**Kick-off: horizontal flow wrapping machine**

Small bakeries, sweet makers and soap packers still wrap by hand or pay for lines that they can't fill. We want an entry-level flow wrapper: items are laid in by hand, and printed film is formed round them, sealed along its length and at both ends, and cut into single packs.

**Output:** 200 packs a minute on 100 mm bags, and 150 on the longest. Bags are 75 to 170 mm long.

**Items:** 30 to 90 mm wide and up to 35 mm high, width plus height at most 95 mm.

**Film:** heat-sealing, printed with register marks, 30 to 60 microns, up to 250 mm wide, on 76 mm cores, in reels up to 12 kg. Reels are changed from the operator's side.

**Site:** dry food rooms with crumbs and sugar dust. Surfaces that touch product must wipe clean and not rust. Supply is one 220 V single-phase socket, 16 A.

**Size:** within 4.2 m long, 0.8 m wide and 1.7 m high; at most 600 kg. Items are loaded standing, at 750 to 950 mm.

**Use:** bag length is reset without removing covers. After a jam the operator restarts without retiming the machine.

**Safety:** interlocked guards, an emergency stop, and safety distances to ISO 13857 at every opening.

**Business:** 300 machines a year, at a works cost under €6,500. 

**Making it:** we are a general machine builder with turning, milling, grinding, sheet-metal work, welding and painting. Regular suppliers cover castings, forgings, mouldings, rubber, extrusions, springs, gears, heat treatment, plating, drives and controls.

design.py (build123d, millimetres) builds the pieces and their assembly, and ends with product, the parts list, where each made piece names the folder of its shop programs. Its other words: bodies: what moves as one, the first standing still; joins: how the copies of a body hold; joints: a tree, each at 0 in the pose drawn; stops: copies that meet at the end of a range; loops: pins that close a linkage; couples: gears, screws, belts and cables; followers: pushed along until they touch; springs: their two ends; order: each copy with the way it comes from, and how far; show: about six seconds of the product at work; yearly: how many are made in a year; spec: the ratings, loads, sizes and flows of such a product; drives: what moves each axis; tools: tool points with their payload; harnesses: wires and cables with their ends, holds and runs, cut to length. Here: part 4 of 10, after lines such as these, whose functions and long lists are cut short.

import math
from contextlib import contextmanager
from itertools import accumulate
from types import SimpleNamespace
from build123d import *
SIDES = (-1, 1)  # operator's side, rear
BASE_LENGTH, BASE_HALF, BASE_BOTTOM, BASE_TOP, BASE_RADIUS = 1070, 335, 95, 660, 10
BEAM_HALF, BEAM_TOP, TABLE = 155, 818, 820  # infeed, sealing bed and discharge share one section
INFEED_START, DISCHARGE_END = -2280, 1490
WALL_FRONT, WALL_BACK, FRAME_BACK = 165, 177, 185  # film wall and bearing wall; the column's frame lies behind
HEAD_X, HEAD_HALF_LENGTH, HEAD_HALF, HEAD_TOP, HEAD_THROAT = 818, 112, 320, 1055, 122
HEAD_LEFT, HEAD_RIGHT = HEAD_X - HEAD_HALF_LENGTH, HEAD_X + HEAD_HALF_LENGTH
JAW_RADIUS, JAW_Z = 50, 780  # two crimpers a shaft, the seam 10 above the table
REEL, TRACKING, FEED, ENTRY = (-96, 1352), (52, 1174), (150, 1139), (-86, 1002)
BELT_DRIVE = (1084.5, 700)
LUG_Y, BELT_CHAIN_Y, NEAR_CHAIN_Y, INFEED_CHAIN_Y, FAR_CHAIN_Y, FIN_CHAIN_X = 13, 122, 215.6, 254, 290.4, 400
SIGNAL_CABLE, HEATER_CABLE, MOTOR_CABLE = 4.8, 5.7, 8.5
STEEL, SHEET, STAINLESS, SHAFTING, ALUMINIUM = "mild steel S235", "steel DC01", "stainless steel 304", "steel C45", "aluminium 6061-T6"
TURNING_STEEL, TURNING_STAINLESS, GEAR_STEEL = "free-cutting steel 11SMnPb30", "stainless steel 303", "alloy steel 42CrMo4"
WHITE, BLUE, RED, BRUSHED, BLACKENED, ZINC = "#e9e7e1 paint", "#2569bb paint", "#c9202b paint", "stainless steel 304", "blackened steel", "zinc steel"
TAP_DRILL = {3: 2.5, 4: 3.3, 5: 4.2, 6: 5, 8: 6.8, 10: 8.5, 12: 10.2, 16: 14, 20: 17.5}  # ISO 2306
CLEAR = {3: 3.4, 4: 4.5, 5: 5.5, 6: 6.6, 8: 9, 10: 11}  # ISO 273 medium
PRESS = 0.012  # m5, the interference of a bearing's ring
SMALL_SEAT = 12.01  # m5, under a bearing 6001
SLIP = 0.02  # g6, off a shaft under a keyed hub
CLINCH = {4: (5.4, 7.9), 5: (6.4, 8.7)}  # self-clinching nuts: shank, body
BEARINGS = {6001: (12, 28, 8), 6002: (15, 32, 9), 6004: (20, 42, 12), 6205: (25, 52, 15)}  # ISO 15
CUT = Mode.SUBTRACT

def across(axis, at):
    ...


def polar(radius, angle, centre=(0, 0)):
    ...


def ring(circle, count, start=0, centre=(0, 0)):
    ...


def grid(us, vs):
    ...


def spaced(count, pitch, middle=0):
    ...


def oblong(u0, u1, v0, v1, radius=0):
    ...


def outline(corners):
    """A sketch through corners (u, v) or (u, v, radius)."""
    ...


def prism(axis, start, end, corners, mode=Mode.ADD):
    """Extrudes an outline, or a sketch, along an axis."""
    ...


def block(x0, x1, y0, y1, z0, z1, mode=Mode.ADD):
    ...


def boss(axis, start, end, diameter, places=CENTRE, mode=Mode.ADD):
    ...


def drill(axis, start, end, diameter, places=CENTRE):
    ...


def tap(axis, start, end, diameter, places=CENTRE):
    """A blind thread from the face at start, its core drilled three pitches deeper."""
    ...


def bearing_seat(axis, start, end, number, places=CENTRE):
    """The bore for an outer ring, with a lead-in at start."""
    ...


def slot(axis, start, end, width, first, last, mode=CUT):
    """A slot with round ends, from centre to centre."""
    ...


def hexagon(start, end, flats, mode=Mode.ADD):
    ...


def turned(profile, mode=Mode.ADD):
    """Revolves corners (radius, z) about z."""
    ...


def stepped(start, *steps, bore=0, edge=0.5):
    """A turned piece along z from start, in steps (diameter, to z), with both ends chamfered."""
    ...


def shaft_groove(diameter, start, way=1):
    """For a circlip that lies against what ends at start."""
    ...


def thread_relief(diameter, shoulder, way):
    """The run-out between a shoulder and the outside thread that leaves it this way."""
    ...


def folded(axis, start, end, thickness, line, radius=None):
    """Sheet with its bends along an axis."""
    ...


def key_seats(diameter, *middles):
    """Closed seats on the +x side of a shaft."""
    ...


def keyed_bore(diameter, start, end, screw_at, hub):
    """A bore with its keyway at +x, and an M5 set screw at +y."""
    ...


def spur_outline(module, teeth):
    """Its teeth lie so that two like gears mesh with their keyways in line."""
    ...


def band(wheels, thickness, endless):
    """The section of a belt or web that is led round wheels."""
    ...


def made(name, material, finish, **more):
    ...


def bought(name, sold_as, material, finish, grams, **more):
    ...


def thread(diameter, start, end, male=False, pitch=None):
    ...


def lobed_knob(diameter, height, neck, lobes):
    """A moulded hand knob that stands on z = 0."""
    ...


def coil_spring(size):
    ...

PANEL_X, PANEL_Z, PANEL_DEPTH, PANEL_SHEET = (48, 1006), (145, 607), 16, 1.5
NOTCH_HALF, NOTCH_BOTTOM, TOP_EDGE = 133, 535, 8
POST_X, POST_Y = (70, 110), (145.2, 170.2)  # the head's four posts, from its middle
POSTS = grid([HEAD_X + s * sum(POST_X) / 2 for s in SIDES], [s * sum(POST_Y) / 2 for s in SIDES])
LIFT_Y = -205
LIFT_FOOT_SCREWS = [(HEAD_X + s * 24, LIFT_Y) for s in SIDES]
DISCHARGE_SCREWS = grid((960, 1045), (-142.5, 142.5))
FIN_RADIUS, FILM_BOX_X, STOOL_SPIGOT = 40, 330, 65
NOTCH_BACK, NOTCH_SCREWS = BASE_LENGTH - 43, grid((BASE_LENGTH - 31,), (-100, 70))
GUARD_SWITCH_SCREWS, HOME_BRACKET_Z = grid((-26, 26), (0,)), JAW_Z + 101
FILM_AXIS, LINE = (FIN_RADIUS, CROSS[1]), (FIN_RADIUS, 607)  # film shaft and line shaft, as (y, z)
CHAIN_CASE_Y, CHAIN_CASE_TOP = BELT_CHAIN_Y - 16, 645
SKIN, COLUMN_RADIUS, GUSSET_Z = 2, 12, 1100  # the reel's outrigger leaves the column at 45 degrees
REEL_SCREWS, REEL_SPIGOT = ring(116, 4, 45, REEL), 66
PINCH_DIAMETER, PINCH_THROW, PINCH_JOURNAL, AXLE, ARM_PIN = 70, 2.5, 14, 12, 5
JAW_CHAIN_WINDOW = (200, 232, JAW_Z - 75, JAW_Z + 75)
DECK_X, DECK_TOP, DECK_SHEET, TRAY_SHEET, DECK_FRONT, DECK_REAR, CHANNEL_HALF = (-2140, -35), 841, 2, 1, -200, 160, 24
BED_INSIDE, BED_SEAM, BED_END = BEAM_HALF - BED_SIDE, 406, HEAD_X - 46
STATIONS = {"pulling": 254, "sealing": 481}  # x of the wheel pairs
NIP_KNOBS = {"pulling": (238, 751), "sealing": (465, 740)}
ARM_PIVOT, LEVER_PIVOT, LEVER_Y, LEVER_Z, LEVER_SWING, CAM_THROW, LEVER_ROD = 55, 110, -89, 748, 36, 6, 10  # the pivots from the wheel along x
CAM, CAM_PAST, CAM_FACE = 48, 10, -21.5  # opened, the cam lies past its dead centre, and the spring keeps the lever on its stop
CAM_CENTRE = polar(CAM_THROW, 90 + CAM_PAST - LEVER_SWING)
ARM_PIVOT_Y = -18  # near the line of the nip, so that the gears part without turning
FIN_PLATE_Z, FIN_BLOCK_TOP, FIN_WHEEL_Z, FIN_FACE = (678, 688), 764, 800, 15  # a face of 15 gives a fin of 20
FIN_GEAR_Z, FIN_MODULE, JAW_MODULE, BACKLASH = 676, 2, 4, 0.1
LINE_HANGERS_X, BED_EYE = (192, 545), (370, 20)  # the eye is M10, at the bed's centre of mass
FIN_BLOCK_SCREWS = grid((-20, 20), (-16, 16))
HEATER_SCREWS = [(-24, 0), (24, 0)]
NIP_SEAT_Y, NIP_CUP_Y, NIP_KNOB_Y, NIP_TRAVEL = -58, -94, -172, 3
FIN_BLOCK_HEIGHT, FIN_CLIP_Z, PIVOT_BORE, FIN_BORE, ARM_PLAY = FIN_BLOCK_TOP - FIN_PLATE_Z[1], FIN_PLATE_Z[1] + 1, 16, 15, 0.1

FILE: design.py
def fin_spindle_bore(bottom=0):
    """Seats for two bearings 6002, and the heater's screws."""
    drill("Z", 0, FIN_BLOCK_HEIGHT, 25)
    bearing_seat("Z", bottom, 10, 6002)
    bearing_seat("Z", FIN_BLOCK_HEIGHT, FIN_BLOCK_HEIGHT - 9, 6002)
    tap("Z", FIN_BLOCK_HEIGHT, FIN_BLOCK_HEIGHT - 10, 4, HEATER_SCREWS)


made("Fin block", ALUMINIUM, "aluminium")


def make_fin_block():
    with BuildPart() as part:
        block(-30, 30, -25, 25, 0, FIN_BLOCK_HEIGHT)
        fin_spindle_bore()
        drill("Z", 0, FIN_BLOCK_HEIGHT, CLEAR[6], FIN_BLOCK_SCREWS)
        drill("Z", 51, FIN_BLOCK_HEIGHT, 11, FIN_BLOCK_SCREWS)
    return part.part


made("Swing arm", "cast iron", BLACKENED)


def swing_arm_casting(stock=0):
    """Parted at half its height; stock is left on both faces."""
    corners = [(-30, -24, 3), (LEVER_PIVOT + 15, -24, 3), (LEVER_PIVOT + 15, -6, 3), (ARM_PIVOT + 12, 37, 10), (ARM_PIVOT - 12, 37, 10), (ARM_PIVOT - 25, 24, 12), (-30, 24, 3)]
    with BuildPart() as casting:
        for s in SIDES:
            extrude(Pos(0, 0, (FIN_BLOCK_HEIGHT + ARM_PLAY) / 2) * outline(corners), s * ((FIN_BLOCK_HEIGHT - ARM_PLAY) / 2 + stock), taper=1)
    return casting.part


def make_swing_arm():
    with BuildPart() as arm:
        add(swing_arm_casting())
        fin_spindle_bore(ARM_PLAY)
        drill("Z", 0, FIN_BLOCK_HEIGHT, PIVOT_BORE, [(ARM_PIVOT, ARM_PIVOT_Y + FIN_RADIUS)])
        slot("Y", -24, NIP_SEAT_Y + FIN_RADIUS, 17, *[(NIP_KNOBS[name][0] - x, NIP_KNOBS[name][1] - FIN_PLATE_Z[1]) for name, x in STATIONS.items()])  # the spring's seat
        block(LEVER_PIVOT - 15, LEVER_PIVOT + 20, -30, CAM_FACE, 0, FIN_BLOCK_HEIGHT, CUT)  # the cam's face
    return arm.part


made("Pivot pin", SHAFTING, "steel")
PIVOT_TOP = FIN_BLOCK_HEIGHT + 5


def make_pivot_pin():
    with BuildPart() as pin:
        stepped(0, (PIVOT_BORE - 0.05, FIN_BLOCK_HEIGHT + 0.1), (22, PIVOT_TOP))
        tap("Z", 0, 13, 8)
        tap("Z", PIVOT_TOP, PIVOT_TOP - 8, 6)  # grease nipple, and its way to the journal
        drill("Z", PIVOT_TOP, PIVOT_TOP - 36, 4)
        drill("X", -8, 8, 3, [(0, PIVOT_TOP - 33)])
    return pin.part


made("Nip cam", "bronze CuSn12", "bronze", threads=[thread(8, (0, -17, LEVER_Z - FIN_PLATE_Z[1]), (0, -9, LEVER_Z - FIN_PLATE_Z[1]))])


def make_nip_cam():
    """Its lever points to -y."""
    with BuildPart() as cam:
        boss("Z", 0.1, FIN_BLOCK_HEIGHT, CAM, [CAM_CENTRE])
        drill("Z", 0, FIN_BLOCK_HEIGHT, PIVOT_BORE)
        drill("Y", -20, 0, 8, [(0, LEVER_Z - FIN_PLATE_Z[1])])
        drill("Y", -20, -17, 12, [(0, LEVER_Z - FIN_PLATE_Z[1])])
    return cam.part


LEVER_GRIP_AT = 88
made("Nip lever", TURNING_STAINLESS, BRUSHED, threads=[thread(8, (0, 0, 9), (0, 0, 17), male=True), thread(8, (0, 0, LEVER_GRIP_AT), (0, 0, LEVER_GRIP_AT + 14), male=True)])


def make_nip_lever():
    with BuildPart() as lever:
        stepped(9, (8, 17), (LEVER_ROD, LEVER_GRIP_AT), (8, LEVER_GRIP_AT + 14))
        thread_relief(8, 17, -1)
        thread_relief(8, LEVER_GRIP_AT, 1)
    return lever.part


bought("Lever grip", "tapered handle 22 x 40, M8 bush", "bakelite", "#d8322c plastic", 22, threads=[thread(8, (0, 0, 0), (0, 0, 16))])


def make_lever_grip():
    with BuildPart() as grip:
        turned([(0, 0), (8, 0), (12, 40, 9), (0, 40)])
        drill("Z", 0, 16, 8)
    return grip.part


NIP_STUD = 70
bought("Pulling knob", "lobed knob 60, M10 x 70 stud", "bakelite", "black plastic", 95, threads=[thread(10, (0, 0, 0), (0, 0, -NIP_STUD), male=True)])
bought("Sealing knob", "star knob 40, M10 x 70 stud", "bakelite", "black plastic", 68, threads=[thread(10, (0, 0, 0), (0, 0, -NIP_STUD), male=True)])


def make_pulling_knob():
    with BuildPart() as knob:
        lobed_knob(60, 34, 22, 8)
        stepped(-NIP_STUD, (10, 1))
    return knob.part


def make_sealing_knob():
    with BuildPart() as knob:
        lobed_knob(40, 30, 18, 5)
        stepped(-NIP_STUD, (10, 1))
    return knob.part


made("Spring cup", "brass C360", "brass")
CUP_SCREW = -16


def make_spring_cup():
    """Locked on the knob's stud; z = 0 is the spring's seat, and its back ends the knob's way out."""
    back = NIP_TRAVEL - BED_INSIDE - NIP_CUP_Y
    with BuildPart() as cup:
        stepped(back, (20, 0), (11, 6))
        tap("Z", back, NIP_KNOB_Y + NIP_STUD - NIP_CUP_Y + 1, 10)
        drill("Z", back, back + 20, 10.5)
        drill("X", 0, 10, 4, [(0, CUP_SCREW)])
    return cup.part


made("Knob sleeve", TURNING_STAINLESS, BRUSHED)


def make_knob_sleeve():
    """Screwed tight against the knob; it ends the knob's way in."""
    with BuildPart() as sleeve:
        stepped(0, (16, -BEAM_HALF - NIP_KNOB_Y - NIP_TRAVEL), bore=10)
    return sleeve.part


made("Nip spring", "spring steel", "steel")
NIP_SPRING = SimpleNamespace(outside=16, wire=2.2, coils=8, free=46, fitted=NIP_SEAT_Y - NIP_CUP_Y)  # 11 N/mm


def make_nip_spring():
    return coil_spring(NIP_SPRING)


def fin_shaft(bottom, keys):
    with BuildPart() as shaft:
        stepped(bottom, (15 - SLIP, FIN_CLIP_Z), (15 + PRESS, FIN_BLOCK_TOP), (20, FIN_WHEEL_Z - 16), (15 - SLIP, FIN_WHEEL_Z + FIN_FACE - 1))
        shaft_groove(15, FIN_CLIP_Z, -1)
        key_seats(15, FIN_WHEEL_Z, FIN_GEAR_Z - 12, *keys)
    return shaft.part


made("Fixed fin shaft", SHAFTING, "steel")
made("Swing fin shaft", SHAFTING, "steel")


def make_fixed_fin_shaft():
    return fin_shaft(LINE[1] + 21, [LINE[1] + 34])


def make_swing_fin_shaft():
    return fin_shaft(FIN_GEAR_Z - 25, [])


made("Fin wheel", SHAFTING, "chrome")


def make_fin_wheel():
    rim = FIN_RADIUS - 0.02
    grooves = [corner for k in range(6) for corner in ((rim, 1.9 + 2 * k), (rim - 0.6, 2.5 + 2 * k), (rim, 3.1 + 2 * k))]
    with BuildPart() as wheel:
        turned([(0, -16), (14, -16), (14, 0), (rim, 0), *grooves, (rim, FIN_FACE), (0, FIN_FACE)])
        keyed_bore(FIN_BORE, -16, FIN_FACE, -8, 28)
    return wheel.part


made("Fin gear", GEAR_STEEL, BLACKENED)
FIN_GEAR = SimpleNamespace(module=FIN_MODULE, teeth=2 * FIN_RADIUS // FIN_MODULE, face=12, length=24, hub=32, bore=FIN_BORE, screw=18)


def gear_rim(gear, start, end, toothed):
    """Without teeth it is the turned blank."""
    if toothed:
        prism("Z", start, end, spur_outline(gear.module, gear.teeth))
    else:
        boss("Z", start, end, gear.module * (gear.teeth + 2))


def spur_gear(gear, toothed=True):
    """Its hub has a set screw."""
    with BuildPart() as part:
        gear_rim(gear, 0, gear.face, toothed)
        stepped(gear.face / 2, (gear.hub, gear.length))
        keyed_bore(gear.bore, 0, gear.length, gear.screw, gear.hub)
    return part.part


def make_fin_gear():
    return spur_gear(FIN_GEAR)


made("Heater stool", "PEEK", "#c8b48c plastic")
FIN_HEATER = 17
HEATER_STOOL = FIN_WHEEL_Z - FIN_BLOCK_TOP - FIN_HEATER - 0.2  # faced to suit; the wheel's gap over its heater closes to 0.07 when hot


def make_heater_stool():
    with BuildPart() as stool:
        stepped(0, (60, HEATER_STOOL), bore=34)
        drill("Z", 0, HEATER_STOOL, CLEAR[4], HEATER_SCREWS)
    return stool.part


HEATER_PAD, HEATER_OUTLET, CUT_OUT_SCREWS, CUT_OUT_TABS = 39, -24, grid((-12, 12), (0,)), (-6, 6)
bought("Fin heater", "cast ring heater 74 x 32 x 17, 230 V 250 W, with three leads and an M6 probe well", "brass", "brass", 480,
       threads=[thread(6, (0, HEATER_PAD, FIN_HEATER / 2), (0, HEATER_PAD - 12, FIN_HEATER / 2)), *[thread(3, (HEATER_PAD, y, FIN_HEATER / 2), (HEATER_PAD - 7, y, FIN_HEATER / 2)) for y, _ in CUT_OUT_SCREWS]])


def make_fin_heater():
    """Its cut-out's pad and its leads look to +x, and its probe well to +y."""
    middle = FIN_HEATER / 2
    with BuildPart() as heater:
        stepped(0, (74, FIN_HEATER), bore=32)
        block(29, HEATER_PAD, -17, 17, 0, FIN_HEATER)
        boss("X", 20, HEATER_PAD, 8, [(HEATER_OUTLET, middle)])
        boss("Y", 30, HEATER_PAD, 13, [(0, middle)])
        drill("Y", HEATER_PAD, HEATER_PAD - 12, 6, [(0, middle)])
        drill("X", HEATER_PAD, HEATER_PAD - 7, 3, [(y, middle) for y, _ in CUT_OUT_SCREWS])
        drill("Z", 0, 18, CLEAR[4], HEATER_SCREWS)
        drill("Z", 9, 18, 8, HEATER_SCREWS)
    return heater.part


bought("Thermal cut-out", "thermal cut-out, ceramic bimetal disc thermostat, opens at 250 C, manual reset, 250 V 10 A", "steatite ceramic", "white plastic", 8)


def make_thermal_cut_out():
    with BuildPart() as cut_out:
        slot("Z", 0, 0.8, 8, *CUT_OUT_SCREWS, Mode.ADD)
        stepped(0, (16.2, 4.5), (15, 13), (3, 17), edge=0.3)
        drill("Z", 0, 0.8, CLEAR[3], CUT_OUT_SCREWS)
        for x in CUT_OUT_TABS:
            block(x - 0.4, x + 0.4, -3.15, 3.15, 13, 22)  # for receptacles 6.3, DIN 46244
            block(x / 2, x, -3.15, 3.15, 13, 13.8)
    return cut_out.part


FIN_PROBE = 14
bought("Fin thermocouple", "type K screw-in thermocouple M6 x 10", STAINLESS, BRUSHED, 7, threads=[thread(6, (0, 0, 0), (0, 0, -10), male=True)])


def make_fin_thermocouple():
    with BuildPart() as probe:
        stepped(-10, (6, FIN_PROBE))
        hexagon(0, 5, 10)
    return probe.part


JUNCTION_X, JUNCTION_POLES, JUNCTION_SCREWS, JUNCTION_HALF, JUNCTION_ENTRY = 606, spaced(3, 13), grid((0,), spaced(2, 13)), 10, 6  # under the fin plate
bought("Junction block", "porcelain terminal block, 3 poles, 2.5 mm2, 450 V 24 A", "porcelain", "white plastic", 26)


def make_junction_block():
    with BuildPart() as part:
        prism("Z", 0, 16, oblong(-JUNCTION_HALF, JUNCTION_HALF, -19, 19, 2))
        drill("X", -JUNCTION_HALF, JUNCTION_HALF, 4, grid(JUNCTION_POLES, (JUNCTION_ENTRY,)))
        drill("Z", 12, 16, 5, grid((-5.5, 5.5), JUNCTION_POLES))
        drill("Z", 0, 16, CLEAR[3], JUNCTION_SCREWS)
        drill("Z", 10, 16, 6.2, JUNCTION_SCREWS)
    return part.part


made("Line hanger", ALUMINIUM, "aluminium")


def make_line_hanger():
    drop = FIN_PLATE_Z[0] - LINE[1]
    with BuildPart() as hanger:
        prism("Z", -8, 8, [(-25, -26, 10), (drop, -26), (drop, 26), (-25, 26, 10)])
        drill("Z", -8, 8, 24)
        bearing_seat("Z", -8, 0, 6001)
        tap("X", drop, drop - 17, 6, [(s * 18, 0) for s in SIDES])
    return hanger.part


made("Line shaft", SHAFTING, "steel")


def make_line_shaft():
    """Bright bar, with a journal at each end."""
    left, right = LINE_HANGERS_X
    with BuildPart() as shaft:
        stepped(left - 1, (SMALL_SEAT, left + 8), (15, right - 8), (SMALL_SEAT, right + 1))
        key_seats(15, FIN_CHAIN_X + 10, *[x - 34 for x in STATIONS.values()])
    return shaft.part


# ---------------------------------------------------------------- End sealer
# The sliding head has its origin on the lower jaw shaft's axis
LIFT_RANGE, LIFT_PITCH, RELIEF = (-7, 10), 2, 2.5  # at full relief the jaw gears still have a contact ratio over 1
FRAME_Y, FRAME_HALF, FRAME_Z = (125, 145), 108, (-90, 220)
BLOCK_HALF, BLOCK_HEIGHT, GUIDE_SLOT = 35, 76, 16
GUIDE_BUSHES = grid([s * sum(POST_X) / 2 for s in SIDES], (-50, 58))
HEAD_BRIDGE_SCREWS = grid((-48, 48), [s * sum(FRAME_Y) / 2 for s in SIDES])
HEAD_TIE_SCREWS = grid((-18, 18), (-78,))
ADJUSTERS = [(0, s * sum(FRAME_Y) / 2) for s in SIDES]
BLOCK_TOP, JAW_SPRING, HEAD_BRIDGE = 2 * JAW_RADIUS + BLOCK_HEIGHT / 2, 56, 20
CROWN_Z = (JAW_Z + FRAME_Z[1] + HEAD_BRIDGE + 20, HEAD_TOP - 7)
CHEEK_SCREWS_Z, CHEEK_SCREW_Y, LID_HALF, LID_SKIRT_Z = (862, 978), 153, 245, 1004
CRIMPER_SEAT, CRIMPER_HALF, CRIMPER_SCREWS, HEATER_AT, KNIFE_SEAT = 18, 75, grid((-9.5, 9.5), (-88, 88)), 31, 40
KNIFE_SCREWS_Y, BLADE, BLADE_SLOT, BLADE_SHIM, PROBE, PROBE_X = (-45, 45), 2.94, 3, 0.3, 5, -9
LID_SWITCH_Y, LIFT_SCREW, CROWN_SPIGOT = 192, 16, 18
CRIMPER_FOOT, CRIMPER_SHOULDER, CRIMPER_FACE, HEATER_BORE = CRIMPER_SEAT + 5, 37, 16, 10
SERRATION, CRIMP_GAP = 2, 0.04  # grooves of 90 degrees; two plies of the thinnest film lift the upper jaw onto its springs
SERRATION_ROOT = JAW_RADIUS - SERRATION / 4 - CRIMP_GAP / 2
SLIP_RING_Y, SLIP_RING_LENGTH, BRUSH_SCREWS = -152, 42, grid((-12, 12), (-32,))
LEAD_BORE, LEAD_HOLE, LEAD_HOLE_Y = 14, 7, -104.5  # the heaters' leads go through the front journal
JAW_GEAR_Y, JAW_BAR, JAW_FLAT, JAW_GROWTH = 151, 50, 100, 0.8
CARRIER_FLAT, CARRIER_ROOM, CARRIER_HALF, CARRIER_SCREWS = 22, 58, 56, grid((0,), (-40, 40))  # the pack carriers on the lower shaft
TUNNEL_HALF, TUNNEL_TOP, TUNNEL_LENGTH, GUARD_SHEET = 62, TABLE + 44, 146, 4  # the mouth just passes the largest pack

made("Head post", STEEL, BLACKENED)


def make_head_post():
    """It stands on z = 0 with its bushes' side at -y; it is tapped on both edges, so that one shape serves all four corners."""
    wide, deep, high = POST_X[1] - POST_X[0], POST_Y[1] - POST_Y[0], CROWN_Z[0] - BASE_TOP
    with BuildPart() as post:
        block(-wide / 2, wide / 2, -deep / 2, deep / 2, 0, high)
        tap("Z", 0, 33, 10)
        tap("Z", high, high - 15, 8)
        drill("Y", -deep, deep, 10, [(0, JAW_Z + z - BASE_TOP) for _, z in GUIDE_BUSHES[:2]])
        tap("Y", deep / 2, deep / 2 - 9, 5, [(0, z - BASE_TOP) for z in POST_CLIPS_Z])
        for s in SIDES:
            tap("X", s * wide / 2, s * (wide / 2 - 12), 5, [(CHEEK_SCREW_Y - sum(POST_Y) / 2, z - BASE_TOP) for z in CHEEK_SCREWS_Z])
    return post.part


made("Head crown", STEEL, BLACKENED)

def make_head_crown():
    """Its tongue carries the lid's guard switch."""
    half = [(POST_X[1] - 2, -POST_Y[1], 4), (POST_X[1] - 2, POST_Y[1], 4), (36, POST_Y[1], 6), (36, LID_SWITCH_Y + 11, 4)]
    with BuildPart() as crown:
        prism("Z", *CROWN_Z, [(HEAD_X + s * x, y, radius) for s in SIDES for x, y, radius in half[::s]])
        drill("Z", *CROWN_Z, CLEAR[8], POSTS)
        drill("Z", *CROWN_Z, 38, [(HEAD_X, y) for _, y in ADJUSTERS])
        drill("Z", *CROWN_Z, CROWN_SPIGOT, [(HEAD_X, 0)])
        drill("Z", *CROWN_Z, 4, [(HEAD_X + x, LID_SWITCH_Y) for x, _ in GUARD_SWITCH_SCREWS])
    return crown.part


made("Head frame", STEEL, "black paint")


def block_window(inset=0):
    """The way of the upper jaw's block, with its corners relieved."""
    floor, side = BLOCK_TOP - BLOCK_HEIGHT + inset, BLOCK_HALF - inset
    half = [(BLOCK_HALF - 12 + inset, floor), (BLOCK_HALF - 12 + inset, floor - 7, 6 - inset), (side, floor - 7, 6 - inset), (side, FRAME_Z[1] + 14, 6)]
    return outline([(s * x, *rest) for s in SIDES for x, *rest in half[::s]])


def make_head_frame():
    """The rear one; the front one is the same, turned half round."""
    with BuildPart() as frame:
        prism("Y", *FRAME_Y, oblong(-FRAME_HALF, FRAME_HALF, *FRAME_Z, 4))
        prism("Y", *FRAME_Y, block_window(), CUT)
        drill("Y", *FRAME_Y, 46)
        bearing_seat("Y", FRAME_Y[1], FRAME_Y[1] - 15, 6205)
        drill("Y", *FRAME_Y, CLEAR[8], HEAD_TIE_SCREWS)
        tap("Y", FRAME_Y[1], FRAME_Y[1] - 10, 4, BRUSH_SCREWS)
        for x, z in GUIDE_BUSHES:
            slot("Y", *FRAME_Y, GUIDE_SLOT, (x, z - LIFT_RANGE[1]), (x, z - LIFT_RANGE[0]))
        tap("Z", FRAME_Z[1], FRAME_Z[1] - 18, 8, HEAD_BRIDGE_SCREWS)
    return frame.part


made("Guide bush", TURNING_STAINLESS, BRUSHED)


def make_guide_bush():
    with BuildPart() as bush:
        stepped(0, (GUIDE_SLOT - 0.1, 20.3), (28, 23.3), bore=10.2)
    return bush.part


made("Head tie", STEEL, BLACKENED)


def make_head_tie():
    with BuildPart() as tie:
        block(-30, 30, -FRAME_Y[0], FRAME_Y[0], -88, -68)
        for s in SIDES:
            tap("Y", s * FRAME_Y[0], s * (FRAME_Y[0] - 18), 8, HEAD_TIE_SCREWS)
    return tie.part


made("Head bridge", STEEL, BLACKENED, threads=[thread(16, (x, y, FRAME_Z[1]), (x, y, FRAME_Z[1] + HEAD_BRIDGE)) for x, y in ADJUSTERS + [(0, LIFT_Y)]])


def make_head_bridge():
    z = (FRAME_Z[1], FRAME_Z[1] + HEAD_BRIDGE)
    with BuildPart() as bridge:
        prism("Z", *z, [(-60, 152, 4), (-60, -152, 4), (-20, LIFT_Y - 20, 10), (20, LIFT_Y - 20, 10), (60, -152, 4), (60, 152, 4)])
        drill("Z", *z, 16, ADJUSTERS + [(0, LIFT_Y)])
        drill("Z", *z, CLEAR[8], HEAD_BRIDGE_SCREWS)
    return bridge.part


made("Jaw block", "cast iron", BLACKENED)


def make_jaw_block():
    back, face = FRAME_Y[0] - 4, FRAME_Y[1] + 4
    with BuildPart() as part:
        block(-BLOCK_HALF - 8, BLOCK_HALF + 8, back, face, -BLOCK_HEIGHT / 2, BLOCK_HEIGHT / 2)
        for s in SIDES:
            block(s * (BLOCK_HALF - 0.04), s * 50, FRAME_Y[0] - 0.1, FRAME_Y[1] + 0.1, -BLOCK_HEIGHT, BLOCK_HEIGHT, CUT)
        drill("Y", back, face, 46)
        bearing_seat("Y", face, FRAME_Y[1] - 15, 6205)
        tap("Y", face, face - 13.5, 4, [(x, -z) for x, z in BRUSH_SCREWS])
    return part.part


def jaw_shaft(end, keys):
    """The rear bearing locates it; as it warms, it slides in the front one."""
    start = SLIP_RING_Y - 20
    with BuildPart() as shaft:
        stepped(start, (25 - SLIP, 15 + JAW_GROWTH - FRAME_Y[1]), (32, -110), (JAW_BAR, 110), (32, FRAME_Y[1] - 15), (25 + PRESS, FRAME_Y[1]), (25 - SLIP, end))
        for s in SIDES:
            shaft_groove(25, s * FRAME_Y[1], s)
            block(-JAW_BAR / 2, JAW_BAR / 2, s * CRIMPER_SEAT, s * JAW_BAR / 2, -JAW_FLAT, JAW_FLAT, CUT)
            tap("Y", s * CRIMPER_SEAT, s * (CRIMPER_SEAT - 13), 5, CRIMPER_SCREWS)
        key_seats(25, JAW_GEAR_Y + 17, *keys)
        drill("Z", start, LEAD_HOLE_Y + 5, LEAD_BORE)
        drill("Y", -JAW_BAR / 2, JAW_BAR / 2, LEAD_HOLE, [(0, LEAD_HOLE_Y)])
    return shaft.part


made("Lower jaw shaft", SHAFTING, "steel")
made("Upper jaw shaft", SHAFTING, "steel")


def make_lower_jaw_shaft():
    with BuildPart() as shaft:
        add(jaw_shaft(NEAR_CHAIN_Y + 25, [NEAR_CHAIN_Y + 10]))
        for s in SIDES:
            block(s * CARRIER_FLAT, s * JAW_BAR / 2, -JAW_BAR / 2, JAW_BAR / 2, -CARRIER_ROOM, CARRIER_ROOM, CUT)
            tap("X", s * CARRIER_FLAT, s * (CARRIER_FLAT - 11), 5, CARRIER_SCREWS)
    return shaft.part


def make_upper_jaw_shaft():
    return jaw_shaft(JAW_GEAR_Y + 36, [])


made("Pack carrier", "PTFE", "white plastic")
CARRIER_FLOOR = CARRIER_FLAT + 8


def carrier_section():
    half = [(CARRIER_FLAT, 30), (32, 20), (38, 7)]
    return [(x, s * y) for s in SIDES for x, y in half[::-s]]


def make_pack_carrier():
    """Between the lower crimpers it bears the pack across the gap. It is taken off for items over 24 high, whose bags reach the belt."""
    with BuildPart() as carrier:
        prism("Z", -CARRIER_HALF, CARRIER_HALF, carrier_section())
        drill("X", CARRIER_FLAT, JAW_RADIUS, CLEAR[5], CARRIER_SCREWS)
        drill("X", CARRIER_FLOOR, JAW_RADIUS, 10, CARRIER_SCREWS)
    return carrier.part


def serrations(phase):
    """Where a crimper's grooves lie; they run with the film, and its mate's ridges roll in them."""
    return range(phase * SERRATION // 2 - CRIMPER_HALF, CRIMPER_HALF + 1, SERRATION)


def crimper(phase):
    """Along y, with the shaft's axis at the origin."""
    grooves = serrations(phase)
    teeth = [(grooves[0] + k * SERRATION / 2, SERRATION_ROOT + k % 2 * SERRATION / 2) for k in range(-1, 2 * len(grooves))]
    with BuildPart() as part:
        block(-15, 15, -97, 97, CRIMPER_SEAT, CRIMPER_FOOT)
        block(-15, 15, -CRIMPER_HALF, CRIMPER_HALF, CRIMPER_SEAT, CRIMPER_SHOULDER)
        block(-CRIMPER_FACE / 2, CRIMPER_FACE / 2, -CRIMPER_HALF, CRIMPER_HALF, CRIMPER_SEAT, JAW_RADIUS + 1)
        revolve(Rot(0, -20, 0) * (Plane.YZ * outline([(teeth[0][0] - 2, JAW_RADIUS + 2.4), *teeth, (teeth[-1][0] + 2, JAW_RADIUS + 2.4)])), Axis.Y, 40, mode=CUT)
        block(-BLADE_SLOT / 2, BLADE_SLOT / 2, -CRIMPER_HALF, CRIMPER_HALF, KNIFE_SEAT, JAW_RADIUS + 1, CUT)
        drill("Z", 0, CRIMPER_FOOT, CLEAR[5], CRIMPER_SCREWS)
        drill("Y", -CRIMPER_HALF, CRIMPER_HALF, HEATER_BORE, [(0, HEATER_AT)])
        drill("Y", -CRIMPER_HALF, 25 - CRIMPER_HALF, PROBE, [(PROBE_X, HEATER_AT)])  # thermocouple or thermal fuse
        drill("X", 0, 15, 4, grid(KNIFE_SCREWS_Y, (KNIFE_SEAT + 3.5,)))
        drill("X", 0, 15, 4, [(6 - CRIMPER_HALF, HEATER_AT)])
        drill("X", PROBE_X, -15, 4, [(14 - CRIMPER_HALF, HEATER_AT)])
        drill("X", PROBE_X, 0, TAP_DRILL[4], [(14 - CRIMPER_HALF, HEATER_AT)])
    return part.part


made("Lower crimper", SHAFTING, "chrome")
made("Upper crimper", SHAFTING, "chrome")


def make_lower_crimper():
    return crimper(0)


def make_upper_crimper():
    return crimper(1)


made("Anvil", "tool steel O1", "steel")
BLADE_HEIGHT, KNIFE_BEVEL, KNIFE_LAND = JAW_RADIUS - KNIFE_SEAT - BLADE_SHIM, 30, 0.1
ANVIL_PROUD = 0.05  # the knife still meets it when film of 30 microns lifts the jaw


def make_anvil():
    """The blades lie along x, with their backs on y = 0."""
    with BuildPart() as anvil:
        block(-CRIMPER_HALF, CRIMPER_HALF, 0, BLADE_HEIGHT + ANVIL_PROUD, -BLADE / 2, BLADE / 2)
    return anvil.part


made("Knife", "high-speed steel M2", "steel")


KNIFE_PITCH = 3
FLUTE_ROOT, FLUTE_FALL = KNIFE_LAND / math.sqrt(2) - KNIFE_PITCH / 4, 1 / math.tan(math.radians(KNIFE_BEVEL)) / math.sqrt(2)


def knife_flutes(s):
    """Where the flutes of one side lie; those of the other lie between them."""
    return spaced(2 * CRIMPER_HALF // KNIFE_PITCH + (s > 0), KNIFE_PITCH)


def make_knife():
    """Its edge is a zigzag of right angles, bevelled from both sides."""
    with BuildPart() as knife:
        block(-CRIMPER_HALF, CRIMPER_HALF, 0, BLADE_HEIGHT, -BLADE / 2, BLADE / 2)
        for s in SIDES:
            zigzag = [(x, s * (FLUTE_ROOT + k % 2 * KNIFE_PITCH / 2)) for k, x in enumerate(spaced(2 * len(knife_flutes(s)) + 3, KNIFE_PITCH / 2))]
            waste = outline([*zigzag, (zigzag[-1][0], s * BLADE), (zigzag[0][0], s * BLADE)])
            extrude(across("Y", BLADE_HEIGHT) * waste, 2 * BLADE, Vector(0, -FLUTE_FALL, s).normalized(), mode=CUT)
    return knife.part


made("Blade shim", STAINLESS, BRUSHED)


def make_blade_shim():
    """Sets a blade's height, and is changed for thicker film or after regrinding; its ends hook over the crimper."""
    end = CRIMPER_HALF + BLADE_SHIM
    with BuildPart() as shim:
        folded("X", -1.4, 1.4, BLADE_SHIM, [(-end, KNIFE_SEAT - 2.5), (-end, KNIFE_SEAT), (end, KNIFE_SEAT), (end, KNIFE_SEAT - 2.5)])
    return shim.part


bought("Jaw thermocouple", "type K thermocouple probe 5 x 30", STAINLESS, BRUSHED, 3.5)
bought("Thermal fuse", "thermal fuse 250 C, 250 V 10 A, in a sleeve 5 x 30", STAINLESS, BRUSHED, 3)


def make_crimper_probe():
    with BuildPart() as probe:
        stepped(CRIMPER_HALF - 24, (PROBE - 0.04, CRIMPER_HALF + 6))
    return probe.part


bought("Crimper heater", "cartridge heater 10 x 150, 230 V 300 W", STAINLESS, BRUSHED, 55)


def make_crimper_heater():
    with BuildPart() as heater:
        stepped(-CRIMPER_HALF, (HEATER_BORE - 0.04, CRIMPER_HALF), (8, CRIMPER_HALF + 5))
    return heater.part


for name in ("Jaw gear", "Split gear", "Backlash gear"):
    made(name, GEAR_STEEL, BLACKENED)
JAW_GEAR = SimpleNamespace(module=JAW_MODULE, teeth=2 * JAW_RADIUS // JAW_MODULE, face=20, length=34, hub=48, bore=25, screw=27)
SPLIT_GEAR, BACKLASH_SCREWS = SimpleNamespace(**{**vars(JAW_GEAR), "face": 12}), ring(70, 3, 30)


def make_jaw_gear():
    return spur_gear(JAW_GEAR)


def make_split_gear():
    """The keyed part of the upper shaft's gear."""
    with BuildPart() as gear:
        add(spur_gear(SPLIT_GEAR))
        drill("Z", 0, SPLIT_GEAR.face, 6, BACKLASH_SCREWS)
    return gear.part


def make_backlash_gear(toothed=True):
    """It is turned on the split gear's hub until it meets the trailing flanks, and clamped: the knife then stays on its anvil."""
    faces = (SPLIT_GEAR.face, JAW_GEAR.face)
    with BuildPart() as gear:
        gear_rim(JAW_GEAR, *faces, toothed)
        drill("Z", *faces, JAW_GEAR.hub + 0.1)
        drill("Z", *faces, CLEAR[6], BACKLASH_SCREWS)
    return gear.part


SLIP_RINGS = "slip ring set, bore 25, 4 rings 230 V 10 A and an earth ring on the hub, with carbon brush block"
bought("Slip ring", SLIP_RINGS, "brass on phenolic", "brass", 260, threads=[thread(5, (0, 12.5, 4), (0, 24, 4))])
bought("Brush block", SLIP_RINGS, "phenolic", "#5a3a1c plastic", 60)
RINGS_Z, TAG_BAR, BRUSH_SET_BACK, BRUSH_ENTRY = spaced(5, 7, 24.5), 2, -SLIP_RING_Y - FRAME_Y[1] - 4, -40  # the earth ring lies between probe and mains
TAG_ROWS = (-6, 6)
RING_TAGS = grid(spaced(2, 5.5), TAG_ROWS[:1]) + grid(spaced(3, 5.5), TAG_ROWS[1:])
BRUSH_CABLES = {SIGNAL_CABLE: sum(RINGS_Z[:2]) / 2 + BRUSH_SET_BACK, HEATER_CABLE: RINGS_Z[3] + BRUSH_SET_BACK}  # where each cable leaves its terminals
BRUSH_TIE, BRUSH_TIE_ASIDE, BRUSH_TIE_TURN = 46, 6, 30


def make_slip_ring():
    """Two bars across its open end carry the solder eyelets, the probe's 10 clear of the mains'."""
    with BuildPart() as rings:
        stepped(0, *[step for z in RINGS_Z for step in ((48, z - 1.5), (54, z + 1.5))], (48, SLIP_RING_LENGTH), bore=25)
        for y in TAG_ROWS:
            block(-13, 13, y - 2.5, y + 2.5, SLIP_RING_LENGTH - TAG_BAR, SLIP_RING_LENGTH)
        drill("Z", SLIP_RING_LENGTH - TAG_BAR, SLIP_RING_LENGTH, 2, RING_TAGS)
        drill("Y", 0, 30, 5, [(0, 4)])
    return rings.part


def make_brush_block():
    """Each brush has a terminal at both sides, and each cable a tongue to be tied to."""
    brushes = [z + BRUSH_SET_BACK for z in RINGS_Z]
    with BuildPart() as holder:
        block(-18, 18, -44, -28.5, 0, 46)
        for z in brushes:
            block(-4, 4, -29, -27.02, z - 1.25, z + 1.25)
        for s in SIDES:
            drill("X", s * 18, s * 10, 3.5, grid((BRUSH_ENTRY,), brushes))
            for diameter, z in BRUSH_CABLES.items():
                slot("Y", BRUSH_ENTRY + diameter / 2, BRUSH_ENTRY + 6, 8, (s * 20, z), (s * (BRUSH_TIE + 2), z + BRUSH_TIE_ASIDE), Mode.ADD)
        drill("Y", -44, -42.5, 4.5, grid((-14, 14), brushes))
        drill("Z", 0, 46, CLEAR[4], BRUSH_SCREWS)
        drill("Z", 8, 46, 7.5, BRUSH_SCREWS)
    return holder.part


made("Brush packing", "phenolic laminate", "#7a4a22 plastic")


def make_brush_packing():
    with BuildPart() as packing:
        block(-18, 18, -44, -27, 0, 4)
        drill("Z", 0, 4, CLEAR[4], BRUSH_SCREWS)
    return packing.part


made("Jaw spring", "spring steel", "blue paint")
JAW_COIL = SimpleNamespace(outside=27, wire=4.5, coils=6, free=67, fitted=JAW_SPRING)  # 61 N/mm


def make_jaw_spring():
    return coil_spring(JAW_COIL)


ADJUSTER_TOP = 1098 - JAW_Z - BLOCK_TOP
made("Pressure screw", SHAFTING, "nickel", threads=[thread(16, (0, 0, JAW_SPRING + 9), (0, 0, ADJUSTER_TOP), male=True)])


def make_pressure_screw():
    """z = 0 is the block's top; the pilot inside the spring ends the block's lift."""
    with BuildPart() as screw:
        stepped(RELIEF, (16, JAW_SPRING), (28, JAW_SPRING + 6), (16, ADJUSTER_TOP), edge=1)
        thread_relief(16, JAW_SPRING + 6, 1)
        for s in SIDES:
            block(s * 6.5, s * 9, -9, 9, ADJUSTER_TOP - 14, ADJUSTER_TOP, CUT)
    return screw.part


HANDWHEEL_Z, HANDWHEEL_SCREW = HEAD_TOP + 2, 13
LIFT_THREAD, LIFT_FLAT, THRUST_PAD, LIFT_CLIP = (985, HANDWHEEL_Z), [HANDWHEEL_Z + HANDWHEEL_SCREW + s * 7 for s in SIDES], 2, 6
made("Lift screw", SHAFTING, BLACKENED, threads=[thread(LIFT_SCREW, *[(0, 0, z) for z in LIFT_THREAD], male=True)])


def make_lift_screw():
    """It stands on a thrust pad, and a circlip under its foot holds it down."""
    with BuildPart() as screw:
        stepped(BASE_TOP + THRUST_PAD, (LIFT_SCREW, HANDWHEEL_Z), (12 - SLIP, HANDWHEEL_Z + 30))
        shaft_groove(LIFT_SCREW, BASE_TOP + LIFT_CLIP, -1)
        block(5, 7, -6, 6, *LIFT_FLAT, CUT)
    return screw.part


made("Thrust pad", "phosphor bronze", "bronze")


def make_thrust_pad():
    with BuildPart() as pad:
        boss("Z", 0, THRUST_PAD, 25)
    return pad.part


made("Lift foot", "bronze CuSn12", "bronze")


def make_lift_foot():
    with BuildPart() as foot:
        stepped(0, (65, 10), (34, 24), bore=LIFT_SCREW + 0.1)
        drill("Z", 0, LIFT_CLIP + 0.1, 25.2)
        drill("Z", 0, 10, CLEAR[6], [(x - HEAD_X, 0) for x, _ in LIFT_FOOT_SCREWS])
    return foot.part


HANDWHEEL = "disc handwheel 100, steel hub, bore 12"
bought("Handwheel", HANDWHEEL, "bakelite", "#14141e plastic", 210)
bought("Handwheel hub", HANDWHEEL, "steel", "nickel", 170, threads=[thread(6, (6, 0, HANDWHEEL_SCREW), (16, 0, HANDWHEEL_SCREW))])


def make_handwheel():
    with BuildPart() as wheel:
        turned([(0, 34), (16, 34), (16, 30), (21, 30), (23, 45), (50, 48, 4), (50, 70, 4), (38, 70, 4), (35, 62, 3), (0, 62)])
    return wheel.part


def make_handwheel_hub():
    with BuildPart() as part:
        stepped(0, (32, 34), bore=12)
        drill("X", 0, 16, 6, [(0, HANDWHEEL_SCREW)])
    return part.part


made("Hood wrap", SHEET, WHITE)
HOOD_RADIUS = 38


def make_hood_wrap():
    with BuildPart() as wrap:
        folded("X", SKIN - HEAD_HALF_LENGTH, HEAD_HALF_LENGTH - SKIN, SKIN, [(HEAD_HALF, BASE_TOP), (HEAD_HALF, HEAD_TOP), (LID_HALF, HEAD_TOP)], HOOD_RADIUS - SKIN)
    return wrap.part


made("Hood cheek", SHEET, WHITE)


def make_hood_cheek():
    with BuildPart() as cheek:
        prism("X", -SKIN / 2, SKIN / 2, [(BEAM_HALF + 0.5, BASE_TOP), (HEAD_HALF, BASE_TOP), (HEAD_HALF, HEAD_TOP, HOOD_RADIUS), (LID_HALF, HEAD_TOP), (LID_HALF, HEAD_TOP - 6), (HEAD_THROAT, LID_SKIRT_Z), (HEAD_THROAT, TABLE + 0.5), (BEAM_HALF + 0.5, TABLE + 0.5)])
        drill("X", -SKIN, SKIN, CLEAR[5], grid((CHEEK_SCREW_Y,), CHEEK_SCREWS_Z))
    return cheek.part


made("Hood chain cheek", SHEET, WHITE)


def make_hood_chain_cheek():
    with BuildPart() as cheek:
        add(make_hood_cheek())
        prism("X", -SKIN, SKIN, oblong(0, JAW_CHAIN_WINDOW[1], 0, JAW_Z + 68, 6), CUT)
    return cheek.part


made("Head lid", SHEET, RED)


def make_head_lid():
    with BuildPart() as lid:
        folded("Y", 0.5 - LID_HALF, LID_HALF - 0.5, SKIN, [(HEAD_HALF_LENGTH, LID_SKIRT_Z), (HEAD_HALF_LENGTH, HEAD_TOP), (-HEAD_HALF_LENGTH, HEAD_TOP), (-HEAD_HALF_LENGTH, LID_SKIRT_Z)])
        for s in SIDES:
            prism("X", -HEAD_HALF_LENGTH, HEAD_HALF_LENGTH, [(s * HEAD_THROAT, LID_SKIRT_Z), (s * LID_HALF, HEAD_TOP - 6), (s * LID_HALF, LID_SKIRT_Z)], CUT)
        drill("Z", HEAD_TOP - SKIN, HEAD_TOP, 18, ADJUSTERS + [(0, LIFT_Y)])
        drill("Z", HEAD_TOP - SKIN, HEAD_TOP, CLEAR[10])
    return lid.part


made("Target pad", STEEL, RED)
TARGET_PAD = 12


def make_target_pad():
    """It brings the lid's magnet level with the guard switch."""
    with BuildPart() as pad:
        prism("Z", 0, TARGET_PAD, oblong(-38, 38, -12, 12, 3))
        drill("Z", 0, TARGET_PAD, 4, GUARD_SWITCH_SCREWS)
    return pad.part


made("Crown boss", STEEL, BLACKENED, threads=[thread(10, (0, 0, CROWN_Z[0]), (0, 0, HEAD_TOP - SKIN))])


def make_crown_boss():
    """The lid is clamped on it."""
    with BuildPart() as part:
        stepped(CROWN_Z[0], (CROWN_SPIGOT - 0.1, CROWN_Z[1]), (30, HEAD_TOP - SKIN), bore=10)
    return part.part


made("Lid clamp", TURNING_STAINLESS, "chrome", threads=[thread(10, (0, 0, -3), (0, 0, -15), male=True)])


def make_lid_clamp():
    with BuildPart() as clamp:
        stepped(-15, (10, 0), (55, 3), (28, 32), edge=1)
        thread_relief(10, 0, -1)
        for s in SIDES:
            block(s * 12, s * 15, -15, 15, 16, 32, CUT)
    return clamp.part


made("Inlet guard", "PC", "clear")


def make_inlet_guard():
    x = (HEAD_LEFT - GUARD_SHEET, HEAD_LEFT)
    half = [(TUNNEL_HALF, TUNNEL_TOP, GUARD_SHEET), (TUNNEL_HALF, TABLE + 1.5), (163, TABLE + 1.5, 3), (163, LID_SKIRT_Z, 3)]
    with BuildPart() as guard:
        prism("X", *x, [(s * y, *rest) for s in (1, -1) for y, *rest in half[::s]])
        drill("X", *x, CLEAR[5], grid((-CHEEK_SCREW_Y, CHEEK_SCREW_Y), CHEEK_SCREWS_Z))
    return guard.part


made("Inlet tunnel", "PC", "clear")


def make_inlet_tunnel():
    """Cemented to the guard; its mouth lies 212 before the crimpers."""
    end = HEAD_LEFT - GUARD_SHEET
    with BuildPart() as tunnel:
        folded("X", end - TUNNEL_LENGTH, end, GUARD_SHEET, [(-TUNNEL_HALF, TABLE + 1.5), (-TUNNEL_HALF, TUNNEL_TOP), (TUNNEL_HALF, TUNNEL_TOP), (TUNNEL_HALF, TABLE + 1.5)])
    return tunnel.part


# ---------------------------------------------------------------- Discharge
DISCHARGE_INSIDE, DISCHARGE_FLANGE = BEAM_HALF - SKIN, 56
HANGER_RODS, SNUBS, CHUTE_ROD = [(985, 787), (1408, 787)], [(1037, 746), (1132, 746)], (1467, 718)
BELT_HALF, BELT, BELT_TOP, BELT_PLATE_Y, IDLER, IDLER_BORE, BELT_DRUM = 98, 1.5, 800, (101, 111), 36, 24, 56
BELT_ENDS = [(x, BELT_TOP - BELT - IDLER / 2) for x in (HEAD_X + 75, 1452)]
BELT_BED_Z = (BELT_TOP - BELT - 2.1, BELT_TOP - BELT - 0.1)
BELT_TRAY_SCREWS, BELT_PLATE_END, BELT_SEAT_Y = grid((1130, 1440), (-142.5, 142.5)), BELT_ENDS[1][0] + 19, BELT_PLATE_Y[1] - 1.5
TRANSFER_SLOPE, TRANSFER_SCREW = 25, 22
BELT_BED_SCREWS = grid((945, 1200, 1370), [s * sum(BELT_PLATE_Y) / 2 for s in SIDES])


def discharge_side(s):
    outer = s * BEAM_HALF
    with BuildPart() as side:
        folded("X", HEAD_RIGHT + 1, DISCHARGE_END, SKIN, [(s * (NOTCH_HALF + 2), BASE_TOP), (outer, BASE_TOP), (outer, TABLE), (s * (BEAM_HALF - DISCHARGE_FLANGE), TABLE)][::s])
        for x, z in HANGER_RODS:
            slot("Y", outer, 0, CLEAR[8], (x - 22, z), (x + 22, z))
        drill("Y", outer, 0, CLEAR[8], SNUBS + [CHUTE_ROD])
        drill("Z", BASE_TOP, BASE_TOP + SKIN, CLINCH[5][0], DISCHARGE_SCREWS)
        drill("Z", BASE_TOP, BASE_TOP + SKIN, CLEAR[4], BELT_TRAY_SCREWS)
    return side.part


made("Discharge side front", STAINLESS, BRUSHED)
made("Discharge side rear", STAINLESS, BRUSHED)


def make_discharge_side_front():
    return discharge_side(-1)


def make_discharge_side_rear():
    return discharge_side(1)


made("Belt tray", STAINLESS, BRUSHED)


def make_belt_tray():
    """Guards the rollers from below; its tongue follows the chain down to the notch guard."""
    z, root, near, far = BASE_TOP + SKIN, 1096, CHAIN_CASE_Y + 2, NOTCH_HALF - 1
    with BuildPart() as part:
        prism("Z", z, z + PANEL_SHEET, [(NOTCH_BACK - 7, -far), (1060, -far), (1060, -150), (1480, -150, 3), (1480, 150, 3), (root + 6, 150), (root + 6, CHAIN_CASE_Y), (NOTCH_BACK - 7, CHAIN_CASE_Y)])
        folded("Y", near, far, PANEL_SHEET, [(BASE_LENGTH + 1, CHAIN_CASE_TOP), (root, z), (root + 10, z)])
        drill("Z", z, z + PANEL_SHEET, CLINCH[4][0], BELT_TRAY_SCREWS)
    return part.part


BELT_PASSAGE = 28


ROD_HOLE, AXLE_BAR = AXLE + 0.2, 15


def belt_plate(s):
    (left, _), (right, height), top, x = *BELT_ENDS, BELT_BED_Z[0], BELT_DRIVE[0]
    inner, outer = (s * y for y in BELT_PLATE_Y)
    with BuildPart() as plate:
        prism("Y", inner, outer, [(left - 14, top, 6), (left - 14, 764, 6), (x - 100, 764, 20), (x - 26, 672, 12), (x + 26, 672, 12), (x + 100, 764, 20), (BELT_PLATE_END, 764, 8), (BELT_PLATE_END, top, 8)])
        drill("Y", inner, outer, ROD_HOLE, HANGER_RODS + SNUBS)
        drill("Y", inner, outer, CLEAR[6], BELT_ENDS[:1])
        drill("Y", inner, outer, 4, [polar(TRANSFER_SCREW, -TRANSFER_SLOPE, BELT_ENDS[0])])
        slot("Y", inner, outer, 12.3, (right - 10, height), (right + 5, height))  # take-up
        drill("X", right, BELT_PLATE_END, CLEAR[5], [((inner + outer) / 2, height)])
        drill("Y", inner, outer, BELT_PASSAGE, [BELT_DRIVE])
        bearing_seat("Y", inner, s * BELT_SEAT_Y, 6002, [BELT_DRIVE])
        tap("Z", top, top - 10, 4, BELT_BED_SCREWS)
    return plate.part


made("Belt plate front", ALUMINIUM, "aluminium")
made("Belt plate rear", ALUMINIUM, "aluminium")


def make_belt_plate_front():
    return belt_plate(-1)


def make_belt_plate_rear():
    return belt_plate(1)


def axle_seats(half, end):
    """The steps of an axle whose bright bar lies between the two bearings 6001 of a roller."""
    shoulder = half - BEARINGS[6001][2]
    return (SMALL_SEAT, -shoulder), (AXLE_BAR, shoulder), (SMALL_SEAT, end)


def tapped_rod(diameter, half, size, depth=17):
    with BuildPart() as rod:
        stepped(-half, (diameter, half))
        for s in SIDES:
            tap("Z", s * half, s * (half - depth), size)
    return rod.part


made("Discharge rod", STAINLESS, BRUSHED)
made("Belt axle", TURNING_STAINLESS, BRUSHED)


def make_discharge_rod():
    return tapped_rod(AXLE, DISCHARGE_INSIDE, 8, 21)


def make_belt_axle():
    half = BELT_PLATE_Y[0]
    with BuildPart() as axle:
        stepped(-half, *axle_seats(BELT_ROLLER_HALF, half))
        for s in SIDES:
            tap("Z", s * half, s * (half - 11), 6)
    return axle.part


made("Tension axle", TURNING_STAINLESS, BRUSHED)


def make_tension_axle():
    """A screw through each end draws it along its slots, to tension and track the belt."""
    with BuildPart() as axle:
        stepped(-BELT_PLATE_Y[1] - 3, *axle_seats(BELT_ROLLER_HALF, BELT_PLATE_Y[1] + 3))
        drill("X", -AXLE, AXLE, 5, [(0, s * sum(BELT_PLATE_Y) / 2) for s in SIDES])
    return axle.part


made("Discharge spacer", ALUMINIUM, "aluminium")


def make_discharge_spacer():
    with BuildPart() as spacer:
        stepped(0, (16, DISCHARGE_INSIDE - BELT_PLATE_Y[1]), bore=12.2, edge=0.3)
    return spacer.part


def idler(half):
    with BuildPart() as roller:
        stepped(-half, (IDLER, half), bore=IDLER_BORE)
        for s in SIDES:
            bearing_seat("Z", s * half, s * (half - 8), 6001)
    return roller.part


made("Belt idler", ALUMINIUM, "aluminium")
BELT_ROLLER_HALF = BELT_PLATE_Y[0] - 1


def make_belt_idler():
    return idler(BELT_ROLLER_HALF)


made("Belt drum", SHAFTING, "nickel")


def make_belt_drum():
    shoulder, rim = BELT_SEAT_Y - 9, BELT_DRUM / 2
    with BuildPart() as drum:
        stepped(-BELT_PLATE_Y[1], (15 + PRESS, -shoulder), (20, -BELT_HALF - 1), (BELT_DRUM, BELT_HALF + 1), (20, shoulder), (15 + PRESS, BELT_PLATE_Y[1]), (15 - SLIP, BELT_CHAIN_Y + 25))
        for s in SIDES:  # crowned, to centre the belt
            turned([(rim, s * 50), (rim - 0.4, s * (BELT_HALF + 1)), (rim + 1, s * (BELT_HALF + 1)), (rim + 1, s * 50)], CUT)
        key_seats(15, BELT_CHAIN_Y + 10)
    return drum.part


made("Belt bed", STAINLESS, BRUSHED)


def make_belt_bed():
    with BuildPart() as bed:
        block(BELT_ENDS[0][0] + 22, BELT_ENDS[1][0] - 28, -BELT_PLATE_Y[1], BELT_PLATE_Y[1], *BELT_BED_Z)
        drill("Z", *BELT_BED_Z, CLEAR[4], BELT_BED_SCREWS)
    return bed.part


bought("Discharge belt", "endless PU conveyor belt 196 x 1.5", "rubber PU", "#0f6a4a rubber", 480)


def make_discharge_belt():
    snub = -IDLER / 2 - BELT
    with BuildPart() as belt:
        prism("Y", -BELT_HALF, BELT_HALF, band([(*BELT_ENDS[0], IDLER / 2), (*BELT_ENDS[1], IDLER / 2), (*SNUBS[1], snub), (*BELT_DRIVE, BELT_DRUM / 2), (*SNUBS[0], snub)], BELT, True))
    return belt.part


made("Transfer plate", STAINLESS, BRUSHED)


def make_transfer_plate():
    """Packs slide down it from the crimpers' circle onto the belt. Its origin is the nose roller's axis, and x runs down its slope."""
    half, under, start, end, ear = BELT_PLATE_Y[1], IDLER / 2 + BELT + 0.5, -42, -7, 9
    with BuildPart() as plate:
        folded("X", start, TRANSFER_SCREW + ear, PANEL_SHEET, [(-half, -ear), (-half, under), (half, under), (half, -ear)])
        prism("Y", -BEAM_HALF, BEAM_HALF, oblong(end, 50, ear, 50, 2), CUT)
        drill("Y", -BEAM_HALF, BEAM_HALF, CLEAR[6])
        drill("Y", -BEAM_HALF, BEAM_HALF, CLEAR[4], [(TRANSFER_SCREW, 0)])
    return plate.part


made("Chute", STAINLESS, BRUSHED)


def make_chute():
    slope = 25
    over_rod = polar(6 + TRAY_SHEET, 90 - slope, CHUTE_ROD)
    knee = polar((DISCHARGE_END - over_rod[0]) / math.cos(math.radians(slope)), -slope, over_rod)
    with BuildPart() as chute:
        folded("Y", 0.3 - DISCHARGE_INSIDE, DISCHARGE_INSIDE - 0.3, TRAY_SHEET, [(DISCHARGE_END, BASE_TOP + 5), knee, polar(-55, -slope, over_rod)])
    return chute.part


# ---------------------------------------------------------------- Reel
FILM_HALF, FILM, REEL_DIAMETER, CORE = 70, 0.2, 152, 76
BARREL, BARREL_Y, REEL_HOUSING_Y = 60, (-198, 140), (142, 200)  # a reel 250 wide and its cones lie about y = 0
DRUM, DRUM_FACE, DRUM_Y, BRAKE_Y, BRAKE_LEVER, BRAKE_PIN, BRAKE_SWING = 120, 20, 204, 214, 16, 10, 3

made("Reel housing", STEEL, "chrome")


def make_reel_housing():
    near, far = REEL_HOUSING_Y
    with BuildPart() as housing:
        turned([(23, near), (38, near, 2), (38, WALL_FRONT - 18, 2), (76, WALL_FRONT - 18, 4), (76, WALL_FRONT), (REEL_SPIGOT / 2 - 0.02, WALL_FRONT), (REEL_SPIGOT / 2 - 0.02, far, 1), (23, far)])
        bearing_seat("Z", near, near + 15, 6205)
        bearing_seat("Z", far, far - 15, 6205)
        drill("Z", near, WALL_FRONT, CLEAR[8], [(x - REEL[0], z - REEL[1]) for x, z in REEL_SCREWS])
    return housing.part


SPINDLE, SPINDLE_NOSE, BARREL_SLOT = 30, (BARREL_Y[0] - 18, BARREL_Y[0] + 12), 16
made("Reel spindle", SHAFTING, BLACKENED, threads=[thread(16, (0, 0, SPINDLE_NOSE[0]), (0, 0, SPINDLE_NOSE[1] - 3), male=True)])


def make_reel_spindle():
    """Bright bar; the nut clamps the barrel's floor against its nose."""
    with BuildPart() as spindle:
        stepped(SPINDLE_NOSE[0], (16, SPINDLE_NOSE[1]), (SPINDLE, REEL_HOUSING_Y[0]), (25 + PRESS, REEL_HOUSING_Y[1]), (25 - SLIP, DRUM_Y + 36))
        thread_relief(16, SPINDLE_NOSE[1], -1)
        shaft_groove(25, REEL_HOUSING_Y[1])
        key_seats(25, DRUM_Y + 17)
    return spindle.part


made("Reel barrel", ALUMINIUM, "chrome")
BARREL_TRACK = [(0, BARREL / 2 - 4, y) for y in (-158, BARREL_Y[1] + 10)]  # the cones' set screws run here


def make_reel_barrel():
    (_, floor, start), (_, _, end) = BARREL_TRACK
    with BuildPart() as barrel:
        stepped(BARREL_Y[0], (BARREL, BARREL_Y[1]), bore=16.5, edge=1)
        drill("Z", SPINDLE_NOSE[1], BARREL_Y[1], SPINDLE + 0.5)
        slot("Y", floor, BARREL, BARREL_SLOT, (0, start), (0, end))
    return barrel.part
